**Kick-off: slide-out room cover**

Motorhome and caravan builders ask us for a cover over the roof of their slide-out rooms. Leaves, twigs and standing water get carried into the seals when the room comes in. We want a roll-up awning in a protective housing that follows the room out and in without any action by the owner.

**Where it goes**
- The room travels 1,067 mm (42 in). Its roof is 750 mm wide. Cover that width with at least 30 mm to spare on each side.
- The room front has an upright flange, 900 mm long and 90 mm high. Closed, its face stands 12 mm off the coach wall. No fixing may reach the wall behind it.
- Above the flange top there are 150 mm of clear, flat wall. Nothing may hang more than 120 mm below the flange top or stand more than 105 mm out from its face. Overall width is 1,060 mm at most.

**What it must do**
- Shed water outward: at least 3 degrees of fall with the room out.
- Keep at least 50 N of pull on the cloth, and never load the room's drive with more than 300 N.
- Closed, show no cloth to sun or road wind.
- Last 2,000 cycles outdoors, from -30 to +60 °C.
- Weigh 9 kg at most.
- Arrive ready to fit, with nothing to adjust on the coach.
- Let a technician reach the roll with the room out no more than 120 mm and no more than four fasteners removed.

**Business**
- 30,000 a year. Factory cost: 120 euros at most.
- Other widths will follow and must not need new dies or moulds.
- We are awning makers. We have no welders, and no mould may have more than two slides.

---

## What the moving room asks

The cloth must pay out as the room travels 1,067 mm and come back taut. It needs 56 mm of fall to make 3 degrees. The closed pull must stay above 50 N and the extended pull below 300 N, friction included. I allow a third on top of the spring's pull for bearings and glides.

## Where the roll sits, and what hides the cloth

| Choice | Alternative at the memo's limits | Why it loses |
|---|---|---|
| Housing on the room flange | The same 146 mm high housing on the wall | Leaves 4 mm of the 150 mm strip, with the cloth's other edge still to place on the flange |
| Spring in the roller | Tube motor | Needs a motor, a cable and a control that keeps 4.6 turns in step with the room; the 120 euro aim speaks against it |
| Rigid slat between wall rail and cloth | Cloth straight to the rail | About 90 mm of cloth faces sun and wind when closed |
| Cover hooked below, screwed above | Cover that slides off endwise | An end cap must come off first, and the end caps carry the wound roller |

The roller's axis lies 23 mm below the flange top, so the housing rises only 41 mm into the height of the wall strip and leaves the rest to rail and slat. A deflector forms the back and floor of the housing and carries the cloth over its curled top edge. The slat hangs from the rail on a flexible connector. As the room runs out, the cloth lifts the slat by 79 degrees until slat and cloth form one slope.

## A spring for 4.6 turns

The cloth pays out 990 mm from a mean radius of 34.3 mm: 990 / (2π × 34.3) = 4.6 turns. About 0.6 turn stays on the tube, so the hem is not pulled straight out of its slot.

The spring is 3.96 mm wire on a mean diameter of 37.4 mm, with 180 free turns. Its rate is πEd⁴/(32DN) = 0.74 N m a turn. With four turns of preload:

- closed: 2.95 N m / 35.5 mm = 83 N
- extended: 8.6 × 0.737 = 6.34 N m, and 6.34 / 32.7 mm = 194 N, or about 260 N with friction
- bending stress extended: 32M/πd³ = 1,040 MPa, or 1,130 with curvature, against a tensile strength of 1,430 MPa

Half the coils would save a kilogram. That spring gives 1.47 N m a turn. Even with the closed pull cut to its limit (1.6 turns of preload), it ends at 9.1 N m: about 280 N before friction, 370 N with it. The long spring stays.

Paying out winds the coil tighter. Gaps of 0.19 mm between turns add up to 34 mm; the 4.6 extra turns need about 18 mm.

## Holding 6.3 N m without welds

The spring has no legs. Its end turns are coiled 1.2 mm under size and screwed onto round threads on the right bearing and on an anchor, and the load tightens them. I estimate that they hold 7.3 N m even if greased. That margin is thin and must be tested.

From the anchor the torque runs through a cross pin, the centre rod and a second pin into the right spindle. Two lugs 52 mm apart pass it to the end cap at 6.3 / 0.052 = 121 N each.

The squeeze of the coil also closes the bearing's bore, so the bore gets 0.7 mm of play on the spindle.

Preload is set in the factory through a 3/8 in square socket in the spindle. A 3/16 in pin through bearing and spindle holds it until the unit is on the coach.

## Getting the slat in behind the cover

The slat's lower slot is level with the deflector's crest, so the closed cloth pulls it flat against the cover's edge. An 8 degree lead-in, 7 mm long, guides it in behind a plastic glide on that edge. The end plates are as wide as the slat is deep (9.6 mm), so the whole length bears on the glide.

## A cover that opens on the coach

The cover's lower edge is a hook round a knuckle on the deflector. With the room out 100 mm and two shoulder screws removed, it swings down 87 degrees. The shoulders seat on the cover, so the plastic caps are not crushed. Four 8 mm drains pass through floor and cover.

## Pieces and how they are made

Constant sections are extruded and sawn, so a new width needs no new die. The moulded and cast pieces are the same at every width that suits this spring wire.

| Pieces | Material | Process | What it asks of the shape |
|---|---|---|---|
| Rail, slat, deflector, cover | aluminium 6063-T6 | extrude, saw, drill where needed, powder coat | walls of 1.5 to 1.8 mm, open screw ports |
| Roller tube | aluminium 6063-T6 | hollow extrusion, left bare | one void, 1.5 mm wall |
| Connector | TPE | extrude | 1.6 mm web, solid beads |
| Glides, spring sleeve | HDPE | extrude | walls of 1 to 1.2 mm |
| End caps, slat end plates | ASA | injection mould | draft, cored bosses, no undercut |
| Bearings, anchor | PA6-GF30 | injection mould, two slides for the thread | ribs and flutes instead of solid plugs; pin holes drilled |
| Spindles | zinc | die cast, drill, tumble | cored hub and lugs |
| Centre rod | S355 steel tube | saw, drill, zinc plate | two parallel holes |
| Spring | spring steel | coil, phosphate | no legs |
| Canopy | woven fabric, 0.5 mm | cut, sew hems round 5 mm PP cords | plain rectangle |

Bought: #6, #8 and #10 tapping screws, two shoulder screws, fender washers, coiled spring pins and the cotter lock pin.

## Order of assembly

1. Clip the glide on the deflector and screw on the left cap.
2. Pin the rod in the right spindle and slide on a bearing. Screw on the spring and anchor, and pin the anchor.
3. Push the sleeve and this unit into the tube, then the idler spindle, pinned behind its bearing. Fit the bearing screws, wind the spring and insert the lock pin.
4. Slide the corded hem into the tube and screw it, then roll up the canopy. Add the slat, connector and end plates.
5. Set the roller in the housing. Fit the right cap, then the tab washers and screws.
6. On the coach, screw on the rail, slide in the connector and screw the deflector to the flange. Move the lock pin to its boss in the right cap, clip the glide on the cover, hook the cover on, and fit the shoulder and rail screws.

## Check against the memo

| Target | Verdict |
|---|---|
| 1,067 mm travel; 750 mm roof plus 30 mm a side | Met: 832 mm canopy, 41 mm a side |
| Fall of 3 degrees | Met: 88 mm over 1,096 mm, 4.6 degrees; just over 4 on the cloth alone |
| Cloth pull of 50 N or more | Met by calculation: 83 N, about 62 N after friction |
| Drive load up to 300 N | Met at the design load of 260 N; friction to be measured |
| 105 mm out, 120 mm below, 150 mm above | Met: 92, 105 and 133 mm, over caps and rail screws |
| 1,060 mm wide | Met: 962 mm, at the rail |
| Flange fixings clear of the wall | Met: 9.5 mm screws end 4 mm short |
| No cloth showing | Met as drawn: the slat's slot sits 7 mm under the cover's edge; friction may leave 3 to 6 mm. A rail 3 mm too high could use that up, so its height tolerance must be worked out |
| 9 kg | Met: about 8 kg, of which the aluminium is 4 and the spring 2.1 |
| Nothing to adjust | Met: the spring is wound in the factory; the fitter moves the lock pin but sets nothing |
| Access | Met: room out 100 mm, two screws |
| 2,000 cycles, -30 to +60 °C | To be tested; the spring's fatigue between 480 and 1,040 MPa, and its set in the heat, are still to be calculated |
| 120 euros | Not costed, so not shown: pieces, tooling and labour at 30,000 a year must be priced before release; served by the spring drive, sawn profiles, and one spindle and one bearing pattern for both ends |
| New widths | Met for wider covers: sections are sawn longer. Not shown for narrower ones: a shorter spring pulls harder, so the least width for this wire and its moulded threads must be found |
| No welds; two slides | Met: joints are screwed, pinned, pressed, snapped or sewn; only the thread moulds have slides, two each |

Weak spots that stay open:

- With a very cold or hot connector, or a rail 3 mm off its place, the slat's top may lean on the rail. The connector's length and stiffness need a sum for these cases.
- The open cover has no firm stop. Let go, it can sink further and rest against the room. It needs a stay or a firm stop; in the model only its loose hook meets the deflector, at 87 degrees.
- The awning has no end stop of its own and relies on the room's. We must ask the builders whether theirs holds the travel to 1,067 mm; no answer is in yet.
- Nothing is gasketed, so water carried in with the cloth leaves by the drains.
- Creep of the nylon bearing under the coil is only estimated. Hot storage with the room out must be tested.

design.py (build123d, millimetres) builds the pieces and their assembly, and ends with product, the parts list, where each made piece names the folder of its shop programs. Its other words: bodies: what moves as one, the first standing still; joins: how the copies of a body hold; joints: a tree, each at 0 in the pose drawn; after: joints that move first; holds_by: the pair that keeps a setting, or hand, or load; stops: copies that meet at the end of a range; couples: gears, screws, belts and cables; springs: their two ends; order: each copy with the way it comes from, and how far; show: about six seconds of the product at work; stands: false if it is held, hung or bolted down; mounted: what a wall, door or bench holds; comes_out: pulls right out; slack: loose by nature, but captive; flexes: a piece that bends as the hinge; hosted: borne by the machine named in part_of; slings: cloth or cord fast to two bodies; part_of: the larger machine; yearly: how many are made in a year; spec: the ratings, loads, sizes and flows of such a product; turn: leaves its place by turning; lead: screwed in along its way.

FILE: design.py
"""Slide-out room cover for an RV: a spring roller in a closed case, with a weather slat and a hooded rail."""

from functools import cache
from itertools import pairwise
from math import acos, asin, atan2, ceil, cos, degrees, hypot, radians, sin, sqrt, tan

from build123d import *


def polar(centre, radius, angle):
    return Vector(centre) + Vector(radius, 0).rotate(Axis.Z, angle)


def heading_of(start, end):
    return degrees(atan2(end.Y - start.Y, end.X - start.X))


# A point of a section is (y, z), with the room's flange at y = 0. Angles run from +y toward +z.
ORIGIN, SIDES = Vector(0, 0), (1, -1)
CASE_L, RAIL_L, SLAT_L, CONNECTOR_L = 888, 962, 854, 842
EXTENSION = 1067  # 42 in
EDGE_R = 0.3  # corners of the extrusions and the spindle

# Tapping screws #6, #8 and #10
NO6, NO8, NO10, NO8_PITCH = 3.5, 4.2, 4.8, 1.41
NO6_PILOT, NO10_PILOT, NO8_CLEAR, NO10_CLEAR = 2.7, 3.8, 4.8, 5.2
SHOULDER_SCREW_L, SHOULDER_L, SHOULDER_D, SHOULDER_HEAD = 38.1, 14, 6.35, 11.5
RAIL_SCREW_L = 9.5
TAB_SCREW_L, MID_SCREW_L, CAP_SCREW_L, LONG_SCREW_L = 13, 25, 38, 50
FLANGE_SCREW_L = 9.5  # passes the room's flange and ends 4 short of the coach wall
NO8_PORT, NO10_PORT, PORT_WALL, PORT_SLIT = 3.7, 4.2, 1.5, 2  # extruded ports, in which long screws form half the thread's depth
MOUNTS, MOUNT_PITCH = 6, 160  # fixings to wall and flange
MOUNT_XS = [(k - (MOUNTS - 1) / 2) * MOUNT_PITCH for k in range(MOUNTS)]

# Front cover: a flat top, then three tangent arcs
FRONT, BROW_R, FRONT_R, BELLY_R = Vector(-28, 82), 25, 63.5, 120
BROW_START, FRONT_START, BELLY_START, BELLY_END = 94, 122, 220, 254
BROW, BELLY = polar(FRONT, FRONT_R - BROW_R, FRONT_START), polar(FRONT, FRONT_R - BELLY_R, BELLY_START)
COVER_T, COVER_GAP, COVER_FLAT, COVER_BEAD = 1.6, 1, 19.8, 2.6
GLIDE_T, GLIDE_GRIP = 1, 0.2  # the glides are sprung onto their edges
COVER_EDGE = polar(polar(BROW, BROW_R - COVER_T / 2, BROW_START), COVER_FLAT, BROW_START - 90)
COVER_PORT_R, COVER_PORTS = 57.5, ((130, -60), (226, -20))  # each port's angle, and the way it opens
COVER_PORT = polar(FRONT, COVER_PORT_R, COVER_PORTS[0][0])
HINGE_ANGLE, HINGE_PLAY, HOOK_R, HOOK_LIP, COVER_SWING = 252, 0.4, 5.3, 4.5, 87  # hook hinge
HINGE = polar(BELLY, BELLY_R - COVER_T / 2 - HOOK_R, HINGE_ANGLE)

# Deflector: the back and floor of the case, with a hood over the roll and a curl for the fabric
AXLE, DEFLECTOR_T = Vector(-43.5, 82), 1.8
HOOD_R, HOOD_START, HOOD_END = 39, 25, 97
NOSE_R, CURL_R, CURL_START, CURL_END = 3.5, 12, 85, 145
NOSE = polar(AXLE, HOOD_R + NOSE_R, HOOD_END)
CURL = polar(NOSE, NOSE_R - CURL_R, CURL_END)
KNUCKLE_R, KNUCKLE_END = HOOK_R - HINGE_PLAY - (COVER_T + DEFLECTOR_T) / 2, 48
FLOOR_R, FLOOR_START, WEB_ANGLE = BELLY_R - COVER_T - HINGE_PLAY - DEFLECTOR_T / 2, 231.5, 248
LEDGE, LIP, LIP_ROOT, MOUNT_Z = Vector(-23.5, 23), Vector(2.5, 106), 34, 36.5
DRAINS, DRAIN_PITCH, DRAIN_D, DRAIN_ANGLE = 4, 240, 8, 245.3  # through the foot of the floor and the cover under it
DRAIN, DRAIN_WAY = polar(BELLY, BELLY_R, DRAIN_ANGLE), polar(ORIGIN, -1, DRAIN_ANGLE)
DRAIN_XS = [(k - (DRAINS - 1) / 2) * DRAIN_PITCH for k in range(DRAINS)]

# End cap; x runs outward from its rim
CAP_DEPTH, CAP_PROUD, CAP_DRAFT, CAP_ROUND = 29, 0.8, 3, 14
CROWN, CROWN_R = Vector(-46, 80), 360
CAP_BACK_AT_RIM = [(-23, 160), (-16, 112), (0, 109.5), (0, 20), (-14, -12)]
CAP_BACK_AT_CROWN = [(-27, 160), (-16, 111), (-0.8, 108.8), (-9, 20), (-17, -12)]
CAP_BACK_RADII = (12, 5, 40)
CAP_SCREWS, CAP_POCKET, SHOULDER_POCKET = [Vector(-7.2, 102.5), polar(BELLY, 113.2, 236.5)], 8.6, 13
CAP_T, BOSS_T, RIB_T, CAP_FLOOR, DRAFT = 2.6, 2, 1.5, 3.5, 0.7
SHOULDER_FLOOR = SHOULDER_L - COVER_GAP  # the head meets the cap as the shoulder seats on the cover
SEAT_X, SEAT_PLAY, TAB_SCREW = 12, 0.5, polar(AXLE, 38.4, 180)  # the spindle's seat
WASHER_D, WASHER_T = 14.3, 1.2  # #10 x 9/16 in fender washer
LOCK_PIN_D, LOCK_PIN_L, LOCK_PIN_GAP = 4.76, 38.1, 0.4  # 3/16 x 1 1/2 in cotter pin, with the gap between its legs as stowed
STOW, STOW_D, STOW_X = polar(AXLE, 46, 250), 4.7, 21  # the legs spring apart in this boss, which keeps the pin for service

# Roller tube, about its axis with the fabric slot on +y
TUBE_D, TUBE_T, TUBE_X, SLOT_ANGLE = 63.5, 1.5, -15, 230
TUBE_L, TUBE_BORE = CASE_L + 2 * TUBE_X, TUBE_D - 2 * TUBE_T
SLOT_D, SLOT_MOUTH, SLOT_R = 6.7, 3.4, 26.8
FABRIC_PORT, TUBE_PORT = polar(ORIGIN, SLOT_R, -9.7), Vector(-27.2, 0)

# Spindle, with the cap's x
PLATE_T, PLATE_D, HUB_D, SPINDLE_T, TAB_W, TAB_R = 3, 34, 28, 2.2, 18, 33.3
PLATE_X = SEAT_X - PLATE_T
LUG_D, LUG_R, LUG_H = 18, 26, 9
JOURNAL_D, JOURNAL_END, JOURNAL_DRAFT = 25.4, -63, 0.5
DRIVE, DRIVE_DEPTH, DRIVE_WALL = 9.7, 14, 1.8  # socket for a 3/8 in square drive
LOCK_D, LOCK_X, LOCK_WAY = 5, -8, polar(ORIGIN, 1, -SLOT_ANGLE)  # the lock pin's holes in spindle and bearing are in line when the canopy is rolled up
SOCKET_D, SOCKET_DEPTH, SOCKET_MOUTH = 25.4 * 45 / 64, 29, 21  # drilled for the plated rod, and countersunk to lead it in
PIN_D, PIN_L, IDLER_PIN_L, PIN_X = 5, 24, 32, -49.5  # the longer pin keeps the idler spindle in its bearing

# Bearing, with the cap's x
FLANGE_T, BARREL_D, NOTCH_W, RUN_PLAY, END_PLAY = 3, 35.6, 21, 0.7, 0.8  # the bore stays free as the spring squeezes the nose
FLUTE_D, LANDS, LAND_W = 28.5, 12, 2  # the bore is fluted, which keeps the wall even and lets grit out
PLUG_L, PLUG_PLAY, PLUG_RIB, PLUG_RIB_ANGLES = 13, 0.25, 2.2, (45, 80, 115, 145, 215, 245, 280, 315)

# Spring of 0.156 in wire; its ends are coiled 1.2 under size and screwed onto bearing and anchor, where the load winds them tighter
WIRE, COIL_R, COILS, COIL_PITCH, PRELOAD_TURNS, COIL_GRIP = 3.96, 18.7, 188, 4.15, 4, 1.2  # unwound, the coil swells to 42.2 and slides into the sleeve with 1 of play
PLUG_THREAD_D, PLUG_THREAD_L, LEAD_IN, LEAD_ANGLE, COIL_START = 2 * (COIL_R - 1), 17, 2.5, 35, 2.5
COIL_TURNS = COILS - SLOT_ANGLE / 360
COIL_X, COIL_L = TUBE_L / 2 - PLUG_L, COIL_TURNS * COIL_PITCH + 2 * COIL_START  # from shoulder to shoulder

# Anchor, centre rod and sleeve
ANCHOR_X, ANCHOR_BORE, ANCHOR_T, COLLAR_D, COLLAR_L, ANCHOR_PIN = COIL_X - COIL_L, 27.4, 3, 25, 13, 6.5
ROD_D, ROD_T, ROD_SEAT = 25.4 * 11 / 16, 1.5, 9  # pinned in the right spindle, and seated in the left one
ROD_X = CASE_L / 2 + JOURNAL_END + SOCKET_DEPTH - 1
ROD_L = ROD_X + CASE_L / 2 + JOURNAL_END + ROD_SEAT
ROD_PINS = CASE_L / 2 + PIN_X, ANCHOR_X - ANCHOR_PIN
SLEEVE_R, SLEEVE_T, SLEEVE_GRIP, SLEEVE_FEET = 22.5, 1.2, 0.3, (28, 130, 230, 332)  # its feet are sprung into the tube
SLEEVE_L = 2 * (COIL_X - 6)  # short of the bearings, with room to grow in the heat

# Slat: one arc about SLAT
SLAT, SLAT_R, SLAT_T, SLAT_DEPTH = Vector(120, 163), 145, 1.5, 9.6
END_PLATE_W, END_PLATE_T = SLAT_DEPTH, 3  # flush with the slat, so that its whole length bears on the cover's glide
SLAT_START, SLAT_END = 156, 192  # the lower slot is level with the deflector's crest, so the fabric holds the slat on the cover's glide
RAMP_START, RAMP_ANGLE, RAMP_L = 188.5, 8, 7  # lead-in above the lower slot, on which the slat slides in behind the cover's glide
SLAT_TOP, UPPER_SLOT, LOWER_SLOT = (polar(SLAT, SLAT_R, a) for a in (SLAT_START, 163.4, SLAT_END))
SLAT_SCREWS = [polar(SLAT, SLAT_R, a) for a in (161.75, 190.35)]

# Rail and connector
RAIL, RAIL_BORE, RAIL_MOUTH, RAIL_T = Vector(6, 229), 8.4, 3.6, 1.6  # channel for the usual 7 mm awning bead
RAIL_FOOT_Z, RAIL_GROOVE_Z, RAIL_HOOD_R, RAIL_HOOD_ANGLE, RAIL_SCREW_X = 205.5, 214, 65, 19, 393.5
RAIL_R = RAIL_BORE / 2 + RAIL_T
RAIL_TOP, RAIL_FACE = RAIL.Y + RAIL_R, RAIL.X + RAIL_BORE / 2
CONNECTOR_T, CONNECTOR_KNEE, RAIL_BEAD, SLAT_BEAD = 1.6, Vector(-6.5, 205.5), 7.4, 6

# Canopy
CANOPY_W, FABRIC_T, LAYER, HALF_TURNS = 832, 0.5, 0.56, 10
CORD_D, HEM_FLAP, HEM_NECK, EASE = 5, 20, 1, 0.55  # each flap takes two rows of stitches
CREST = polar(CURL, CURL_R, 90)
PAYOUT = (SLAT_TOP - CREST + Vector(EXTENSION, 0)).length - (SLAT_TOP - LOWER_SLOT).length - (LOWER_SLOT - CREST).length
ROLLER_TURN = degrees(PAYOUT / (TUBE_D / 2 + (HALF_TURNS / 4 + 2) * LAYER))


def line(start, end):
    return Edge.make_line(start, end)


def arc(centre, radius, start, end):
    return Edge.make_circle(radius, Plane(centre), start, end)


def wall(thickness, *path):
    """Adds a wall with round tips along joined lines and arcs to the sketch."""
    SlotArc(Wire(path), thickness)


def disc(centre, diameter, mode=Mode.ADD):
    with Locations(centre):
        Circle(diameter / 2, mode=mode)


def channel(centre, bore, mouth, opening, lip=PORT_WALL):
    """Cuts a round channel and its mouth out of the sketch."""
    with Locations(Location(centre, opening)):
        Circle(bore / 2, mode=Mode.SUBTRACT)
        Rectangle(bore / 2 + lip, mouth, align=(Align.MIN, Align.CENTER), mode=Mode.SUBTRACT)


def port(centre, opening):
    """Adds an open port for a #8 screw to the sketch."""
    disc(centre, NO8_PORT + 2 * PORT_WALL)
    channel(centre, NO8_PORT, PORT_SLIT, opening)


def round_corners(sketch):
    """Rounds each corner of the sketch that has room for it."""
    pairs = [pair for wire in sketch.wires() for pair in pairwise([*wire.order_edges(), wire.order_edges()[0]])]
    corners = [b @ 0 for a, b in pairs if (a % 1).get_angle(b % 0) > 30 and min(a.length, b.length) > 3 * EDGE_R]
    fillet([sketch.vertices().sort_by_distance(corner)[0] for corner in corners], EDGE_R)


def peg(centre, diameter, start, end, draft=0.0, mode=Mode.ADD):
    """Adds or cuts a round feature along x, which widens by its draft from start to end."""
    length, foot = abs(end - start), (Align.CENTER, Align.CENTER, Align.MIN)
    with Locations(Plane((start, centre.X, centre.Y), x_dir=(0, 1, 0), z_dir=(end - start, 0, 0))):
        if draft:
            Cone(diameter / 2, diameter / 2 + length * tan(radians(draft)), length, align=foot, mode=mode)
        else:
            Cylinder(diameter / 2, length, align=foot, mode=mode)


def cross_holes(diameter, length, along, *places):
    with Locations(*(Plane(place, z_dir=along) for place in places)):
        Cylinder(diameter / 2, length, mode=Mode.SUBTRACT)


def drains():
    cross_holes(DRAIN_D, 3 * (COVER_T + DEFLECTOR_T), (0, DRAIN_WAY.X, DRAIN_WAY.Y), *((x, DRAIN.X, DRAIN.Y) for x in DRAIN_XS))


@cache
def end_turns(radius):
    """The turns at one end of the spring: a left-hand helix that starts on +y, beside a shoulder at x = 0, and runs toward -x."""
    path = Plane((-COIL_START, 0, 0), x_dir=(0, 1, 0), z_dir=(-1, 0, 0)) * Edge.make_helix(COIL_PITCH, COIL_PITCH, radius, lefthand=True)
    with BuildPart() as turn:
        with BuildSketch():
            disc((-COIL_START, radius), WIRE)
        sweep(path=path, is_frenet=True)
    return [Pos(-k * COIL_PITCH) * turn.part for k in range(ceil(PLUG_THREAD_L / COIL_PITCH))]


def spring_thread(shoulder):
    """Adds the round thread that the spring screws onto, from a shoulder toward -x."""
    tip = shoulder - PLUG_THREAD_L
    peg(ORIGIN, PLUG_THREAD_D, shoulder, tip + LEAD_IN)
    peg(ORIGIN, PLUG_THREAD_D, tip + LEAD_IN, tip, -LEAD_ANGLE)
    for turn in end_turns(COIL_R + 0.02):  # the groove is a shade larger than the coil as fitted
        add(Pos(shoulder) * turn, mode=Mode.SUBTRACT)


def walk(point, heading, moves):
    """The lines and arcs of a path that makes moves of (straight, radius, left turn), with its last point and heading."""
    path = []
    for straight, radius, turn in moves:
        bend, side = polar(point, straight, heading), 90 if turn > 0 else -90
        if straight:
            path.append(line(point, bend))
        centre = polar(bend, radius, heading + side)
        point = polar(centre, radius, heading + turn - side)
        if turn:
            path.append(Edge.make_three_point_arc(bend, polar(centre, radius, heading + turn / 2 - side), point))
        heading += turn
    return path, point, heading


def make_rail():
    with BuildPart() as rail:
        with BuildSketch(Plane.YZ) as section:
            disc(RAIL, 2 * RAIL_R)
            wall(RAIL_T, arc(polar(RAIL, RAIL_R - RAIL_T / 2 - RAIL_HOOD_R, 90), RAIL_HOOD_R, 90, 90 + RAIL_HOOD_ANGLE))
            wall(RAIL_T, line((RAIL_FACE + RAIL_T / 2, RAIL.Y), (RAIL_FACE + RAIL_T / 2, RAIL_FOOT_Z)))  # lies flat on the coach wall
            channel(RAIL, RAIL_BORE, RAIL_MOUTH, heading_of(RAIL, CONNECTOR_KNEE), RAIL_T)
            round_corners(section)
            disc((RAIL_FACE - 0.3, RAIL_GROOVE_Z), 1.2, Mode.SUBTRACT)  # groove that centres the drill
        extrude(amount=RAIL_L / 2, both=True)
        cross_holes(NO6_PILOT, RAIL_BORE, (0, 0, 1), *((side * RAIL_SCREW_X, RAIL.X, RAIL_TOP) for side in SIDES))
        cross_holes(NO8_CLEAR, 4 * RAIL_T, (0, 1, 0), *((x, RAIL_FACE, RAIL_GROOVE_Z) for x in MOUNT_XS))
    return rail.part


def make_connector():
    with BuildPart() as connector:
        with BuildSketch(Plane.YZ):
            with BuildLine(mode=Mode.PRIVATE) as web:
                FilletPolyline(RAIL, CONNECTOR_KNEE, UPPER_SLOT, radius=5 * CONNECTOR_T)
            wall(CONNECTOR_T, *web.edges())
            disc(RAIL, RAIL_BEAD)
            disc(UPPER_SLOT, SLAT_BEAD)
        extrude(amount=CONNECTOR_L / 2, both=True)
    return connector.part


def make_slat():
    skin = (SLAT_DEPTH - SLAT_T) / 2
    openings = heading_of(UPPER_SLOT, CONNECTOR_KNEE), canopy_path()[3]
    with BuildPart() as slat:
        with BuildSketch(Plane.YZ) as section:
            wall(SLAT_T, arc(SLAT_TOP, skin, 45, SLAT_START), arc(SLAT, SLAT_R + skin, SLAT_START, heading_of(SLAT, SLAT_SCREWS[1])))
            for slot, screw, opening in zip((UPPER_SLOT, LOWER_SLOT), SLAT_SCREWS, openings):  # each screw bites its slot's bead
                disc(slot, SLAT_DEPTH)
                wall(NO8_PORT + 2 * PORT_WALL + 1, arc(SLAT, SLAT_R + 0.5, heading_of(SLAT, screw), heading_of(SLAT, slot)))
                channel(slot, SLOT_D, SLOT_MOUTH, opening, 2 * PORT_WALL)
                channel(screw, NO8_PORT, PORT_SLIT, heading_of(screw, slot))
            with Locations(Location(polar(SLAT, SLAT_R + SLAT_DEPTH / 2, RAMP_START), RAMP_START + RAMP_ANGLE)):
                Rectangle(SLAT_T, RAMP_L, align=(Align.MIN, Align.MIN), mode=Mode.SUBTRACT)
            round_corners(section)
        extrude(amount=SLAT_L / 2, both=True)
    return slat.part


def make_right_end_plate():
    with BuildPart() as plate:
        with BuildSketch(Plane.YZ):
            wall(END_PLATE_W, arc(SLAT, SLAT_R, SLAT_START, SLAT_END))
        extrude(amount=END_PLATE_T, taper=1.5)
        with Locations(*(Plane.YZ.offset(END_PLATE_T) * Pos(screw) for screw in SLAT_SCREWS)):
            CounterSinkHole(NO8_CLEAR / 2, NO8, END_PLATE_T, 90)
    return plate.part


def make_left_end_plate():
    return mirror(make_right_end_plate(), Plane.YZ)


def make_cover():
    skin = COVER_T / 2
    with BuildPart() as cover:
        with BuildSketch(Plane.YZ) as section:
            wall(COVER_T, line(COVER_EDGE, polar(BROW, BROW_R - skin, BROW_START)), arc(BROW, BROW_R - skin, BROW_START, FRONT_START),
                 arc(FRONT, FRONT_R - skin, FRONT_START, BELLY_START), arc(BELLY, BELLY_R - skin, BELLY_START, BELLY_END))
            disc(COVER_EDGE, COVER_BEAD)
            wall(COVER_T, arc(HINGE, HOOK_R, HINGE_ANGLE - 360, 90), line(polar(HINGE, HOOK_R, 90), polar(HINGE, HOOK_R - HOOK_LIP, 90)))
            for angle, opening in COVER_PORTS:
                wall(COVER_T, line(polar(FRONT, COVER_PORT_R, angle), polar(FRONT, FRONT_R - COVER_T, angle)))
                port(polar(FRONT, COVER_PORT_R, angle), opening)
            round_corners(section)
        extrude(amount=CASE_L / 2 - COVER_GAP, both=True)
        drains()
    return cover.part


def make_cover_glide():
    wrap = 132  # to each side, past the bead's widest
    with BuildPart() as glide:
        with BuildSketch(Plane.YZ):
            wall(GLIDE_T, arc(COVER_EDGE, (COVER_BEAD + GLIDE_T) / 2 - GLIDE_GRIP, BROW_START - 90 - wrap, BROW_START - 90 + wrap))
        extrude(amount=CASE_L / 2 - COVER_GAP, both=True)
    return glide.part


def make_deflector():
    back, lip_knee = -DEFLECTOR_T / 2, (CAP_SCREWS[0].X, LIP.Y)
    with BuildPart() as deflector:
        with BuildSketch(Plane.YZ) as section:
            with BuildLine(mode=Mode.PRIVATE) as spine:
                FilletPolyline(polar(AXLE, HOOD_R, HOOD_START), (back, AXLE.Y), (back, LEDGE.Y), LEDGE, polar(BELLY, FLOOR_R, WEB_ANGLE), radius=2.5)
            wall(DEFLECTOR_T, *spine.edges(), arc(AXLE, HOOD_R, HOOD_START, HOOD_END), arc(NOSE, NOSE_R, CURL_END, HOOD_END + 180), arc(CURL, CURL_R, CURL_START, CURL_END))
            wall(DEFLECTOR_T, arc(BELLY, FLOOR_R, FLOOR_START, HINGE_ANGLE), arc(HINGE, KNUCKLE_R, HINGE_ANGLE - 360, KNUCKLE_END))
            wall(DEFLECTOR_T, line(LIP, lip_knee), line(lip_knee, polar(AXLE, HOOD_R, LIP_ROOT)))  # lies on top of the flange
            for screw, opening in zip(CAP_SCREWS, (-25, 20)):
                port(screw, opening)
            round_corners(section)
        extrude(amount=CASE_L / 2, both=True)
        cross_holes(NO10_CLEAR, 2 * DEFLECTOR_T, (0, 1, 0), *((x, back, MOUNT_Z) for x in MOUNT_XS))
        drains()
    return deflector.part


def make_deflector_glide():
    over = (DEFLECTOR_T + GLIDE_T) / 2 - GLIDE_GRIP
    with BuildPart() as glide:
        with BuildSketch(Plane.YZ):  # hooks round the curl's tip and snaps over its nose
            wall(GLIDE_T, arc(polar(CURL, CURL_R, CURL_START), over, CURL_START - 180, CURL_START), arc(CURL, CURL_R + over, CURL_START, CURL_END), arc(NOSE, NOSE_R + over, CURL_END, 240))
        extrude(amount=CASE_L / 2 - COVER_GAP, both=True)
    return glide.part


@cache
def cap_body(inset):
    """The cap's outside or, with an inset, the room in it."""
    with BuildPart() as body:
        with BuildSketch(Plane.YZ):
            with BuildLine():
                front = CenterArc(FRONT, FRONT_R + CAP_PROUD - inset, 60, BELLY_START - 60)
                belly = CenterArc(BELLY, BELLY_R + CAP_PROUD - inset, BELLY_START, 55)
                Polyline(belly @ 1, (40, 100), front @ 0)
            make_face()
        extrude(amount=CAP_DEPTH + 1, taper=CAP_DRAFT)
        with Locations((CAP_DEPTH - CROWN_R, CROWN.X, CROWN.Y)):
            Sphere(CROWN_R - inset, rotation=(0, 0, 180), mode=Mode.INTERSECT)
        fillet(faces().filter_by(GeomType.SPHERE).edges().sort_by(Axis.Y)[:2], CAP_ROUND - inset)
        for x, back in ((0, CAP_BACK_AT_RIM), (CAP_DEPTH + 1, CAP_BACK_AT_CROWN)):  # the back is cut off, and scooped out at the top
            with BuildSketch(Plane.YZ.offset(x)):
                Polygon(*back[::-1], (-BELLY_R, back[0][1]), (-BELLY_R, back[-1][1]), align=None)
                for corner, radius in zip(back[1:], CAP_BACK_RADII):
                    fillet(vertices().sort_by_distance(corner)[0], radius)
                if inset:
                    offset(amount=-inset)
        loft(ruled=True, mode=Mode.INTERSECT)
    return body.part

def cap_pockets():
    """Centre, diameter, floor and screw hole of each pocket."""
    return [(COVER_PORT, SHOULDER_POCKET, SHOULDER_FLOOR, 6.8), *((screw, CAP_POCKET, CAP_FLOOR, NO8_CLEAR) for screw in CAP_SCREWS)]


@cache
def make_right_cap():
    upper, lower = polar(AXLE, LUG_R, 90), polar(AXLE, LUG_R, 270)
    ribs = [(upper, heading_of(upper, CAP_SCREWS[0])), (upper, 90), (upper, 180), (polar(AXLE, PLATE_D / 2, 180), 180), (lower, 180), (lower, 0)]
    ribs += [(lower + Vector(side * CAP_POCKET / 2, 0), heading_of(lower, CAP_SCREWS[1])) for side in SIDES]  # two ties take the roller's load to the lower screw
    with BuildPart() as cap:
        for start, angle in ribs:  # ribs, sockets and bosses
            with BuildSketch(Plane.YZ.offset(SEAT_X)):
                with Locations(Location(start, angle)):
                    Rectangle(FRONT_R, RIB_T, align=(Align.MIN, Align.CENTER))
            extrude(amount=CAP_DEPTH - SEAT_X, taper=-DRAFT)
        for socket in (upper, lower):
            peg(socket, LUG_D + SEAT_PLAY + 2 * RIB_T, SEAT_X, CAP_DEPTH, DRAFT)
            peg(socket, LUG_D + SEAT_PLAY, SEAT_X, CAP_DEPTH, -DRAFT, Mode.SUBTRACT)
        peg(TAB_SCREW, 2 * NO10, PLATE_X, CAP_DEPTH, DRAFT)
        peg(TAB_SCREW, NO10_PILOT, PLATE_X, CAP_DEPTH, -0.5, Mode.SUBTRACT)
        peg(STOW, STOW_D + 2 * RIB_T, PLATE_X, CAP_DEPTH, DRAFT)
        peg(STOW, STOW_D, PLATE_X, CAP_DEPTH, 0, Mode.SUBTRACT)
        peg(COVER_PORT, SHOULDER_D + 2 * CAP_T, 0, SHOULDER_L, DRAFT)
        peg(COVER_PORT, SHOULDER_POCKET + 2 * BOSS_T, SHOULDER_FLOOR - CAP_T, CAP_DEPTH, DRAFT)
        for screw in CAP_SCREWS:
            peg(screw, CAP_POCKET + 2 * BOSS_T, 0, CAP_DEPTH, DRAFT)
        add(cap_body(CAP_T / 2), mode=Mode.INTERSECT)
        add(cap_body(0).cut(cap_body(CAP_T)))
        for centre, pocket, floor, hole in cap_pockets():
            peg(centre, pocket, floor, CAP_DEPTH, DRAFT, Mode.SUBTRACT)
            peg(centre, hole, floor, 0, DRAFT, Mode.SUBTRACT)
    return cap.part


def make_left_cap():
    return mirror(make_right_cap(), Plane.YZ)


def make_tube():
    slot = Vector(SLOT_R, 0)
    with BuildPart() as tube:
        with BuildSketch(Plane.YZ) as section:
            Circle(TUBE_D / 2)
            Circle(TUBE_BORE / 2, mode=Mode.SUBTRACT)
            disc(slot, SLOT_D + 2 * TUBE_T)
            wall(NO10_PORT + 2 * PORT_WALL + 1, line(FABRIC_PORT + Vector(0.5, 0), slot + Vector(0.5, 0)))
            channel(slot, SLOT_D, SLOT_MOUTH, 0, 2 * TUBE_T)
            channel(FABRIC_PORT, NO10_PORT, PORT_SLIT, heading_of(FABRIC_PORT, slot))  # its screw bites the hem
            disc(TUBE_PORT - Vector(PORT_WALL, 0), NO8_PORT + PORT_WALL)  # foot of the bearing screw's port
            port(TUBE_PORT, 0)
            round_corners(section)
        extrude(amount=TUBE_L / 2, both=True)
    return tube.part


def make_sleeve():
    feet = [line(polar(ORIGIN, SLEEVE_R, angle), polar(ORIGIN, (TUBE_BORE - SLEEVE_T) / 2 + SLEEVE_GRIP, angle)) for angle in SLEEVE_FEET]
    with BuildPart() as sleeve:
        with BuildSketch(Plane.YZ):
            wall(SLEEVE_T, feet[0], arc(ORIGIN, SLEEVE_R, SLEEVE_FEET[0], SLEEVE_FEET[-1]), feet[-1])
            for foot in feet[1:-1]:
                wall(SLEEVE_T, foot)
        extrude(amount=SLEEVE_L / 2, both=True)
    return sleeve.part


def make_bearing(drilled=True):
    face, end, key = TUBE_X + FLANGE_T, TUBE_X - PLUG_L, NO8_PORT / 2 + PORT_WALL + PLUG_PLAY + PLUG_RIB / 2
    with BuildPart() as bearing:
        with BuildSketch(Plane.YZ.offset(TUBE_X)):  # ribs that centre it, and two that straddle the tube's screw port
            with Locations(*(Location(polar(ORIGIN, TUBE_D / 3, angle), angle) for angle in PLUG_RIB_ANGLES), (-TUBE_D / 3, key), (-TUBE_D / 3, -key)):
                Rectangle(TUBE_D / 3, PLUG_RIB)
        extrude(amount=-PLUG_L, taper=DRAFT)
        peg(ORIGIN, TUBE_BORE - 2 * PLUG_PLAY, TUBE_X, end, -DRAFT, Mode.INTERSECT)
        peg(ORIGIN, TUBE_D, TUBE_X, face, -DRAFT)
        peg(ORIGIN, PLUG_THREAD_D, end, TUBE_X, DRAFT)
        peg(ORIGIN, BARREL_D, face, PLATE_X - END_PLAY, -DRAFT)
        spring_thread(end)
        with BuildSketch(Plane.YZ.offset(PLATE_X)):  # the lands run on the spindle
            Circle(FLUTE_D / 2)
            with PolarLocations(FLUTE_D / 2, LANDS, 90 - SLOT_ANGLE + 180 / LANDS):
                Rectangle(FLUTE_D / 4, LAND_W, mode=Mode.SUBTRACT)
            Circle((JOURNAL_D + RUN_PLAY) / 2)
        extrude(amount=end - PLUG_THREAD_L - PLATE_X, taper=JOURNAL_DRAFT, mode=Mode.SUBTRACT)
        peg(TUBE_PORT, NO8_CLEAR, TUBE_X, face, 0, Mode.SUBTRACT)
        with BuildSketch(Plane.YZ.offset(TUBE_X)):  # notch for the hem and its screw
            with Locations((TUBE_D / 2, 0)):
                RectangleRounded(NOTCH_W, NOTCH_W, 3)
        extrude(amount=FLANGE_T, mode=Mode.SUBTRACT)
        if drilled:
            cross_holes(LOCK_D, TUBE_D, (0, LOCK_WAY.X, LOCK_WAY.Y), (LOCK_X, 0, 0))
    return bearing.part


def make_anchor(drilled=True):
    """A threaded cup for the spring's far end, on a collar that is pinned to the rod."""
    with BuildPart() as anchor:
        spring_thread(0)
        peg(ORIGIN, PLUG_THREAD_D, 0, ANCHOR_T, -DRAFT)
        peg(ORIGIN, COLLAR_D, ANCHOR_T, COLLAR_L, -DRAFT)
        peg(ORIGIN, ANCHOR_BORE, -PLUG_THREAD_L, 0, -DRAFT, Mode.SUBTRACT)
        peg(ORIGIN, SOCKET_D, 0, COLLAR_L, JOURNAL_DRAFT, Mode.SUBTRACT)
        if drilled:
            cross_holes(PIN_D, PLUG_THREAD_D, (0, 0, 1), (ANCHOR_PIN, 0, 0))
    return anchor.part


def make_spindle(drilled=True):
    top, drive, floor = SEAT_X + LUG_H, SEAT_X - DRIVE_DEPTH, JOURNAL_END + SOCKET_DEPTH
    with BuildPart() as spindle:
        peg(ORIGIN, PLATE_D, PLATE_X, SEAT_X, -2)
        with BuildSketch(Plane.YZ.offset(PLATE_X)):  # arms for the two lugs
            SlotCenterToCenter(2 * LUG_R, LUG_D + 2 * SPINDLE_T, rotation=90)
        extrude(amount=PLATE_T, taper=2)
        with BuildSketch(Plane.YZ.offset(PLATE_X)):  # tab under the fender washer
            RectangleRounded(TAB_R, TAB_W, 2, align=(Align.MAX, Align.CENTER))
        extrude(amount=PLATE_T, taper=2)
        for centre, diameter in ((ORIGIN, HUB_D), (Vector(0, LUG_R), LUG_D), (Vector(0, -LUG_R), LUG_D)):
            peg(centre, diameter, SEAT_X, top, -1)
            peg(centre, diameter - 2 * SPINDLE_T, top, SEAT_X, -2, Mode.SUBTRACT)
        peg(ORIGIN, JOURNAL_D, PLATE_X, JOURNAL_END, -JOURNAL_DRAFT)
        with BuildSketch(Plane.YZ.offset(drive)):  # the square socket, cored out all round
            Circle(JOURNAL_D / 2 - 2.5)
            Rectangle(DRIVE + 2 * DRIVE_WALL, DRIVE + 2 * DRIVE_WALL, mode=Mode.SUBTRACT)
            with PolarLocations(0, 2, 45, 180):
                Rectangle(JOURNAL_D, PLATE_T, mode=Mode.SUBTRACT)
            Rectangle(DRIVE, DRIVE)
            fillet(vertices(), 0.5)
        extrude(amount=DRIVE_DEPTH, taper=-1, mode=Mode.SUBTRACT)
        peg(ORIGIN, SOCKET_D - 1, JOURNAL_END, drive - PLATE_T, -1, Mode.SUBTRACT)
        roots = [edge for edge in edges().filter_by(GeomType.CIRCLE).filter_by_position(Axis.X, drive - PLATE_T - 1, SEAT_X + 1) if edge.is_closed]
        fillet([*roots, *edges().filter_by_position(Axis.X, drive - 0.1, drive + 0.1)], EDGE_R)
        if drilled:
            peg(ORIGIN, SOCKET_D, JOURNAL_END, floor, 0, Mode.SUBTRACT)
            peg(ORIGIN, SOCKET_D, floor, floor + 1, -59, Mode.SUBTRACT)
            peg(ORIGIN, SOCKET_MOUTH, JOURNAL_END, JOURNAL_END + 3, -45, Mode.SUBTRACT)
            cross_holes(LOCK_D, PLATE_D, (0, 1, 0), (LOCK_X, 0, 0))
            cross_holes(PIN_D, PLATE_D, (0, 0, 1), (PIN_X, 0, 0))
    return spindle.part


def make_rod():
    with BuildPart() as rod:
        peg(ORIGIN, ROD_D, 0, -ROD_L)
        peg(ORIGIN, ROD_D - 2 * ROD_T, 0, -ROD_L, 0, Mode.SUBTRACT)
        cross_holes(PIN_D, 2 * ROD_D, (0, 0, 1), *((x - ROD_X, 0, 0) for x in ROD_PINS))
    return rod.part


def make_spring():
    """A left-hand coil from the bearing's shoulder at x = 0 to the anchor's."""
    band, free = WIRE + 0.2, PLUG_THREAD_L + 0.2
    with BuildPart() as spring:
        with BuildSketch(Plane.YZ.offset(-free)):  # the free turns are drawn as one ring
            Circle(COIL_R + band / 2)
            Circle(COIL_R - band / 2, mode=Mode.SUBTRACT)
        extrude(amount=2 * free - COIL_L)
        for end in (Location(), Location((-COIL_L, 0, 0), (-SLOT_ANGLE, 180, 0))):
            for turn in end_turns(COIL_R):
                add(end * turn)
    return spring.part


@cache
def canopy_path():
    """The canopy's middle line: its start, heading and moves, and the way in which it leaves the slat."""
    loop = (CORD_D + FABRIC_T) / 2
    flare = acos((LAYER / 2 + HEM_NECK) / hypot(loop + HEM_NECK, EASE)) - atan2(EASE, loop + HEM_NECK)
    neck, flare = (loop + HEM_NECK) * sin(flare) + EASE * cos(flare), degrees(flare)
    hem = [(EASE, loop, -180 - 2 * flare), (EASE, HEM_NECK, flare)]

    # The roller's hem comes out of the slot with its flap under the first turn
    lie = (TUBE_D + FABRIC_T) / 2
    lean = asin((LAYER / 2 + HEM_NECK + EASE) / (lie - HEM_NECK))
    rise, over, flap = (lie - HEM_NECK) * cos(lean) + EASE * sin(lean) - SLOT_R - neck, 90 + degrees(lean), degrees(HEM_FLAP / lie)
    mouth = polar(polar(AXLE, SLOT_R + neck, SLOT_ANGLE), LAYER / 2, SLOT_ANGLE - 90)
    _, start, heading = walk(mouth, SLOT_ANGLE, [(rise, HEM_NECK, -over), (EASE, lie, -flap)])
    heading += 180
    moves = [(0, lie, flap), (EASE, HEM_NECK, over), (rise, HEM_NECK, flare), *hem, (rise, HEM_NECK + LAYER, -over)]

    # Each half turn of the roll lies half a layer further out
    *radii, last = (lie + LAYER + k * LAYER / 2 for k in range(HALF_TURNS + 1))
    moves += [(EASE, radius, -180) for radius in radii]

    # From the roll over the glide to the hem in the slat, whose flap lies underneath
    _, point, way = walk(start, heading, moves)
    centre, slide = polar(polar(point, EASE, way), last, way - 90), CURL_R + DEFLECTOR_T / 2 + GLIDE_T + 1.5 * LAYER
    span, reach = (CURL - centre).length, (LOWER_SLOT - CURL).length
    up = heading_of(centre, CURL) - degrees(asin((last - slide) / span))
    back = heading_of(CURL, LOWER_SLOT) - degrees(asin((slide - LAYER / 2) / reach))
    run = sqrt(reach**2 - (slide - LAYER / 2) ** 2) - neck
    moves += [(EASE, last, -((way - up) % 360)), (sqrt(span**2 - (last - slide) ** 2), slide, back - up),
              (run, HEM_NECK, flare), *hem, (run, slide - LAYER, degrees((HEM_FLAP - run) / slide))]
    return start, heading, moves, back + 180


def make_canopy():
    start, heading, moves, _ = canopy_path()
    (left, left_end, _), (right, right_end, _) = (
        walk(polar(start, half, heading + 90), heading, [(straight, radius - half if turn > 0 else radius + half, turn) for straight, radius, turn in moves])
        for half in (FABRIC_T / 2, -FABRIC_T / 2))
    with BuildPart() as canopy:
        with BuildSketch(Plane.YZ):
            make_face([*left, line(left_end, right_end), *right, line(left[0] @ 0, right[0] @ 0)])
        extrude(amount=CANOPY_W / 2, both=True)
    return canopy.part


def make_cord():
    with BuildPart() as cord:
        peg(ORIGIN, CORD_D, -CANOPY_W / 2, CANOPY_W / 2)
    return cord.part


def make_screw(d, length, flat=False, shoulder=False):
    """A tapping screw with a square drive; its shank points to -z."""
    r, rim, high = d / 2, SHOULDER_HEAD / 2 if shoulder else 0.95 * d, 0 if flat else 0.83 * d
    shank = [(0, high), (0, -length), (0.1 * d, -length), (r, 0.8 * d - length)]
    neck = [(r, -SHOULDER_L), (SHOULDER_D / 2, -SHOULDER_L), (SHOULDER_D / 2, 0)] if shoulder else [(r, 0)]
    with BuildPart() as screw:
        with BuildSketch(Plane.XZ):
            with BuildLine():
                if flat:
                    Polyline(*shank, (r, -r), (d, 0), close=True)
                else:
                    Polyline((0.5 * rim, high), *shank, *neck, (rim, 0), (rim, 0.5 * high))
                    TangentArc((0.5 * rim, high), (rim, 0.5 * high), tangent=(1, 0))
            make_face()
        revolve(axis=Axis.Z)
        with Locations((0, 0, high)):
            Box(0.6 * d, 0.6 * d, d, mode=Mode.SUBTRACT)
    return screw.part


def make_ring(outside, bore, length):
    with BuildPart() as ring:
        with BuildSketch():
            Circle(outside / 2)
            Circle(bore / 2, mode=Mode.SUBTRACT)
        extrude(amount=length)
    return ring.part


def make_lock_pin():
    """A cotter pin that runs from the tips of its two legs up to its eye."""
    with BuildPart() as pin:
        Cylinder(LOCK_PIN_D / 2, LOCK_PIN_L, align=(Align.CENTER, Align.CENTER, Align.MIN))
        with Locations((0, 0, LOCK_PIN_L + 0.6 * LOCK_PIN_D)):
            Torus(0.75 * LOCK_PIN_D, LOCK_PIN_D / 4, rotation=(90, 0, 0))
        Box(LOCK_PIN_GAP, 2 * LOCK_PIN_D, 2 * (LOCK_PIN_L + LOCK_PIN_D / 2), mode=Mode.SUBTRACT)
    return pin.part


def point(x, section):
    return [x, section.X, section.Y]


def facing(side, x, section):
    """The place of a screw at side * x whose head looks toward that side."""
    return Location(point(side * x, section), (0, side * 90, 0))


ROLLER = Location(point(0, AXLE), (SLOT_ANGLE, 0, 0))
SPRING, ANCHOR = ROLLER * Pos(COIL_X), Location(point(ANCHOR_X, AXLE), (0, 180, 0))
SHOULDER_X, TAB_X = CASE_L / 2 - COVER_GAP + SHOULDER_L, CASE_L / 2 + PLATE_X

if __name__ == "__main__":
    spindle, bearing, cord = make_spindle(), make_bearing(), make_cord()
    ends = [Location((side * CASE_L / 2, 0, 0), (0, 90 - side * 90, 0)) for side in SIDES]
    assembly = Compound(children=[
        Location() * make_rail(),  # Rail-1
        *[Pos(side * RAIL_SCREW_X, RAIL.X, RAIL_TOP) * make_screw(NO6, RAIL_SCREW_L) for side in SIDES],  # Rail screw
        *[Location((x, RAIL_FACE, RAIL_GROOVE_Z), (90, 0, 0)) * make_screw(NO8, MID_SCREW_L) for x in MOUNT_XS],  # Wall screw
        Location() * make_connector(),  # Connector-1
        Location() * make_slat(),  # Slat-1
        Pos(SLAT_L / 2) * make_right_end_plate(),  # Right end plate-1
        Pos(-SLAT_L / 2) * make_left_end_plate(),  # Left end plate-1
        *[facing(side, SLAT_L / 2 + END_PLATE_T, at) * make_screw(NO8, LONG_SCREW_L, flat=True) for side in SIDES for at in SLAT_SCREWS],  # Slat screw
        Location() * make_canopy(),  # Canopy-1
        ROLLER * Pos(Y=SLOT_R) * cord,  # Roller cord-1
        Pos(point(0, LOWER_SLOT)) * cord,  # Slat cord-1
        Location() * make_deflector(),  # Deflector-1
        Location() * make_deflector_glide(),  # Deflector glide-1
        *[Location((x, -DEFLECTOR_T, MOUNT_Z), (90, 0, 0)) * make_screw(NO10, FLANGE_SCREW_L) for x in MOUNT_XS],  # Flange screw
        Location() * make_cover(),  # Cover-1
        Location() * make_cover_glide(),  # Cover glide-1
        Pos(CASE_L / 2) * make_right_cap(),  # Right cap-1
        Pos(-CASE_L / 2) * make_left_cap(),  # Left cap-1
        *[facing(side, CASE_L / 2 + CAP_FLOOR, at) * make_screw(NO8, CAP_SCREW_L) for side in SIDES for at in CAP_SCREWS],  # Cap screw
        *[facing(side, SHOULDER_X, COVER_PORT) * make_screw(NO8, SHOULDER_SCREW_L, shoulder=True) for side in SIDES],  # Shoulder screw
        *[Pos(point(0, AXLE)) * end * spindle for end in ends],  # Spindle
        *[facing(-side, -TAB_X, TAB_SCREW) * make_ring(WASHER_D, NO10_CLEAR, WASHER_T) for side in SIDES],  # Fender washer
        *[facing(-side, WASHER_T - TAB_X, TAB_SCREW) * make_screw(NO10, TAB_SCREW_L) for side in SIDES],  # Tab screw
        Pos(point(ROD_X, AXLE)) * make_rod(),  # Centre rod-1
        *[Pos(x, AXLE.X, AXLE.Y - PIN_L / 2) * make_ring(PIN_D, 0.6 * PIN_D, PIN_L) for x in ROD_PINS],  # Cross pin
        Pos(-ROD_PINS[0], AXLE.X, AXLE.Y - IDLER_PIN_L / 2) * make_ring(PIN_D, 0.6 * PIN_D, IDLER_PIN_L),  # Idler pin-1
        facing(-1, -CASE_L / 2 - STOW_X, STOW) * make_lock_pin(),  # Lock pin-1
        ANCHOR * make_anchor(),  # Spring anchor-1
        SPRING * make_spring(),  # Spring-1
        ROLLER * make_sleeve(),  # Spring sleeve-1
        ROLLER * make_tube(),  # Roller tube-1
        *[ROLLER * end * bearing for end in ends],  # Bearing
        *[ROLLER * facing(side, TUBE_L / 2 + FLANGE_T, TUBE_PORT) * make_screw(NO8, MID_SCREW_L) for side in SIDES],  # Bearing screw
        *[ROLLER * facing(side, TUBE_L / 2, FABRIC_PORT) * make_screw(NO10, LONG_SCREW_L) for side in SIDES],  # Fabric screw
    ])


def copies(name, count):
    return [f"{name}-{k + 1}" for k in range(count)]


def made(folder, material, finish, **words):
    return {"folder": folder, "material": material, "finish": finish, **words}


def tapping(d, length, **words):
    return {"bought": f"TAPPING {d}x{length}", **words}


def bought(name, thread=None, material="stainless steel 304", finish="stainless steel"):
    threads = thread and [{"male": True, "d": NO8, "pitch": -NO8_PITCH, "from": [0, 0, -thread[0]], "to": [0, 0, -thread[1]]}]
    return {"bought": name, "material": material, "finish": finish, "threads": threads or []}


def put(*names, way=(1, 0, 0), travel=70):
    return {"put": list(names), "from": list(way), "travel": travel}


def slat_swing(room):
    """The taut fabric points the slat at the deflector's crest."""
    return round(heading_of(SLAT_TOP, LOWER_SLOT) - heading_of(SLAT_TOP, CREST - Vector(room, 0))) if room else 0


LEFT, AHEAD, ABOVE = (-1, 0, 0), (0, -1, 0), (0, 0, 1)
ALUMINIUM, PAINT, WHITE, BLACK = "aluminium 6063-T6", "white paint", "white plastic", "black plastic"
SOFT = "TPE"
UNSCREWED = round(360 * (SHOULDER_SCREW_L - SHOULDER_L + CAP_DEPTH) / NO8_PITCH)  # once its thread is free, the screw is simply drawn out of the cap
FABRIC_PULL = 260  # N at full extension: the spring's 194, with the friction of bearings and glide
product = {
    "name": "RV slide-out room cover",
    "yearly": 30000,

    "pieces": {
        "Rail": made("rail", ALUMINIUM, PAINT),
        "Connector": made("connector", SOFT, WHITE, flexible=True),
        "Slat": made("slat", ALUMINIUM, PAINT),
        "Right end plate": made("right_end_plate", "ASA", WHITE),
        "Left end plate": made("left_end_plate", "ASA", WHITE),
        "Canopy": made("canopy", "fabric", "dark grey fabric"),  # both hems are sewn shut round their cords; the stitches are left out
        "Roller cord": made("cord", "PP", BLACK),
        "Slat cord": made("cord", "PP", "grey plastic"),
        "Deflector": made("deflector", ALUMINIUM, PAINT),
        "Deflector glide": made("deflector_glide", "HDPE", BLACK, flexible=True),
        "Cover": made("cover", ALUMINIUM, PAINT),
        "Cover glide": made("cover_glide", "HDPE", WHITE, flexible=True),
        "Right cap": made("right_cap", "ASA", WHITE),
        "Left cap": made("left_cap", "ASA", WHITE),
        "Spindle": made("spindle", "zinc", "zinc"),
        "Centre rod": made("centre_rod", "structural steel S355", "zinc steel"),
        "Spring": made("spring", "spring steel", "blackened steel"),  # oil-tempered wire
        "Spring anchor": made("spring_anchor", "PA6-GF30", BLACK),
        "Spring sleeve": made("spring_sleeve", "HDPE", BLACK, flexible=True),
        "Roller tube": made("roller_tube", ALUMINIUM, "aluminium"),
        "Bearing": made("bearing", "PA6-GF30", BLACK),
        "Rail screw": tapping(NO6, RAIL_SCREW_L),
        "Wall screw": tapping(NO8, MID_SCREW_L, hosted=True),
        "Flange screw": tapping(NO10, FLANGE_SCREW_L, hosted=True),
        "Cap screw": tapping(NO8, CAP_SCREW_L),
        "Tab screw": tapping(NO10, TAB_SCREW_L),
        "Bearing screw": tapping(NO8, MID_SCREW_L),
        "Fabric screw": tapping(NO10, LONG_SCREW_L),
        "Slat screw": bought(f"case-hardened countersunk tapping screw ISO 7050 ST{NO8} x {LONG_SCREW_L}", (NO8 / 2, LONG_SCREW_L), "bolt steel 23MnB4", "zinc steel"),
        "Shoulder screw": bought("tapping shoulder screw #8 x 1 1/2 in", (SHOULDER_L, SHOULDER_SCREW_L)),
        "Fender washer": bought("fender washer #10 x 9/16 in"),
        "Cross pin": bought(f"coiled spring pin ISO 8750 {PIN_D} x {PIN_L}"),
        "Idler pin": bought(f"coiled spring pin ISO 8750 {PIN_D} x {IDLER_PIN_L}"),
        "Lock pin": bought("cotter pin 3/16 x 1 1/2 in"),
    },
    "bodies": {
        "coach": ["Rail-1", "Connector-1", *copies("Rail screw", 2), *copies("Wall screw", MOUNTS)],
        "slat": ["Slat-1", "Right end plate-1", "Left end plate-1", "Slat cord-1", *copies("Slat screw", 4)],
        "case": ["Deflector-1", "Deflector glide-1", "Right cap-1", "Left cap-1", "Centre rod-1", "Spring anchor-1", "Idler pin-1", "Lock pin-1",
                 *copies("Cross pin", 2), *copies("Flange screw", MOUNTS), *copies("Cap screw", 4), *copies("Spindle", 2), *copies("Fender washer", 2), *copies("Tab screw", 2)],
        # The canopy's outer hem goes with the slat, and the spring's far end stays with the case
        "roller": ["Roller tube-1", "Spring-1", "Spring sleeve-1", "Canopy-1", "Roller cord-1", *copies("Bearing", 2), *copies("Bearing screw", 2), *copies("Fabric screw", 2)],
        "cover": ["Cover-1", "Cover glide-1"],
        "right screw": ["Shoulder screw-1"],
        "left screw": ["Shoulder screw-2"],
    },
    "joins": [["Cross pin-1", "Spindle-1", "press"], ["Cross pin-2", "Centre rod-1", "press"], ["Idler pin-1", "Spindle-2", "press"],
              ["Lock pin-1", "Right cap-1", "press"], ["Spring sleeve-1", "Roller tube-1", "press"], ["Spring-1", "Bearing-1", "press"],
              ["Canopy-1", "Roller cord-1", "sew"], ["Canopy-1", "Slat cord-1", "sew"],
              ["Cover glide-1", "Cover-1", "snap"], ["Deflector glide-1", "Deflector-1", "snap"]],
    "joints": [
        # The RV's own mechanism drives, guides and stops the room that the case is screwed to
        {"name": "room", "type": "slide", "on": "coach", "moves": "case", "at": [MOUNT_XS[1], 0, MOUNT_Z], "axis": AHEAD, "range": [0, EXTENSION], "hosted": True},
        # The whole connector bends and straightens as the fabric lifts the slat
        {"name": "slat", "type": "hinge", "on": "coach", "moves": "slat", "at": point(0, SLAT_TOP), "axis": LEFT, "range": [0, slat_swing(EXTENSION)],
         "flexes": "Connector-1", "after": {"room": EXTENSION}, "holds_by": "load"},
        {"name": "roller", "type": "hinge", "on": "case", "moves": "roller", "at": point(0, AXLE), "axis": LEFT},
        # The hooks hold the cover over its swing; fully open, it can be lifted and unhooked
        {"name": "cover", "type": "hinge", "on": "case", "moves": "cover", "at": point(0, HINGE), "axis": [1, 0, 0], "range": [0, COVER_SWING], "slack": True,
         "after": {"room": 100, "right screw": UNSCREWED, "left screw": UNSCREWED}, "holds_by": ["Shoulder screw-1", "Right cap-1"]},
        *({"name": name, "type": "screw", "on": "cover", "moves": name, "at": point(side * SHOULDER_X, COVER_PORT), "axis": [side, 0, 0],
           "pitch": NO8_PITCH, "range": [0, UNSCREWED], "comes_out": True} for name, side in zip(("right screw", "left screw"), SIDES)),
    ],
    "stops": [{"joint": "cover", "at": COVER_SWING, "between": ["Cover-1", "Deflector-1"]}],
    # The canopy is wound on the tube as on a winch's drum; the ratio is that of the roll's mean radius
    "couples": [{"follows": "roller", "drive": "room", "ratio": ROLLER_TURN / EXTENSION, "between": ["Roller tube-1", "Slat-1"], "drum": "Roller tube-1"}],
    "slings": [["Canopy-1", "roller", "slat"]],
    "springs": [{"copy": "Spring-1", "from": ["roller", (SPRING * Pos(-COIL_START, COIL_R)).position], "to": ["case", (ANCHOR * Pos(-COIL_START, COIL_R)).position]}],
    "order": [
        {"put": ["Deflector-1"]},
        put("Deflector glide-1", way=(0, -0.6, 0.8)),  # hooked on the tip first, then snapped over the nose
        put("Left cap-1", way=LEFT), put("Cap screw-3", "Cap screw-4", way=LEFT),
        {"group": "spring unit", "steps": [
            {"put": ["Spindle-1"]}, put("Centre rod-1", way=LEFT), put("Cross pin-1", way=ABOVE), put("Bearing-1", way=LEFT, travel=CASE_L),
            *({"put": [name], "lead": -COIL_PITCH, "at": point(0, AXLE), "path": [[-PLUG_THREAD_L - 1, 0, 0], [-CASE_L, 0, 0]]} for name in ("Spring-1", "Spring anchor-1")),
            put("Cross pin-2", way=ABOVE)]},
        {"group": "idler", "steps": [{"put": ["Spindle-2"]}, put("Bearing-2", travel=90), put("Idler pin-1", way=ABOVE)]},
        # The hems are sewn shut round their cords on the table
        {"group": "canopy", "steps": [{"put": ["Canopy-1"]}, put("Roller cord-1", "Slat cord-1", travel=CASE_L)]},
        {"group": "awning", "steps": [
            {"put": ["Roller tube-1"]}, put("Spring sleeve-1", travel=CASE_L), put("@spring unit", travel=CASE_L), put("Bearing screw-1"),
            put("@idler", way=LEFT, travel=90), put("Bearing screw-2", way=LEFT),
            # The spring is wound here and held by the lock pin; the hem slides into the tube and is screwed before the canopy is rolled up
            put("@canopy", travel=RAIL_L),
            put("Fabric screw-1", travel=90), put("Fabric screw-2", way=LEFT, travel=90),
            put("Slat-1", travel=CASE_L), put("Connector-1", travel=CASE_L), put("Right end plate-1"), put("Left end plate-1", way=LEFT),
            put("Slat screw-1", "Slat screw-2", travel=90), put("Slat screw-3", "Slat screw-4", way=LEFT, travel=90)]},
        put("@awning", travel=RAIL_L), put("Right cap-1"), put("Cap screw-1", "Cap screw-2"),
        *({"put": [f"Fender washer-{k}"], "path": [[-side * 10, 0, 0], [0, -60, 0]]} for k, side in enumerate(SIDES, 1)),
        *({"put": [f"Tab screw-{k}"], "path": [[-side * 22, 0, 0], [0, -60, 0]]} for k, side in enumerate(SIDES, 1)),
        # On the coach the rail is fixed first and the connector slides into it
        {"group": "rail", "steps": [{"put": ["Rail-1"]}, put(*copies("Wall screw", MOUNTS), way=AHEAD)]},
        put("@rail", travel=RAIL_L), put(*copies("Flange screw", MOUNTS), way=AHEAD, travel=120),
        # The lock pin is drawn from bearing and spindle, which frees the roller, and stowed in the cap
        {"put": ["Lock pin-1"], "path": [[-STOW_X - 2, 0, 0], [0, -60, 0]]},
        {"group": "cover", "steps": [{"put": ["Cover-1"]}, put("Cover glide-1", way=(0, 1, 0), travel=10)]},
        {"put": ["@cover"], "turn": {"at": point(0, HINGE), "axis": [1, 0, 0], "angle": COVER_SWING - 1}, "path": [[0, 1.2, 3.2], [0, 0.8, 1.8], [0, 9.5, 0], [0, 0, -60]]},
        put("Shoulder screw-1"), put("Shoulder screw-2", way=LEFT), put(*copies("Rail screw", 2), way=ABOVE, travel=20),
    ],
    "show": [{"move": {"room": room, "slat": slat_swing(room)}, "seconds": seconds}
             for room, seconds in ((110, 0.8), (320, 0.7), (EXTENSION, 1.6), (320, 1.6), (110, 0.7), (0, 0.8))],
    "spec": {"size": [RAIL_L, None, None], "grams": 8000, "work": [{"drive": "room", "by": "motor", "out": "roller", "travel": round(ROLLER_TURN)}],
             "loads": [{"on": "Roller tube-1", "newtons": FABRIC_PULL, "way": [0, 0.6, 0.8]}, {"on": "Rail-1", "newtons": FABRIC_PULL, "way": AHEAD}]},
    "stands": False,
    "mounted": ["Rail-1", *copies("Wall screw", MOUNTS), *copies("Flange screw", MOUNTS)],
    "part_of": "RV with a slide-out room",
}
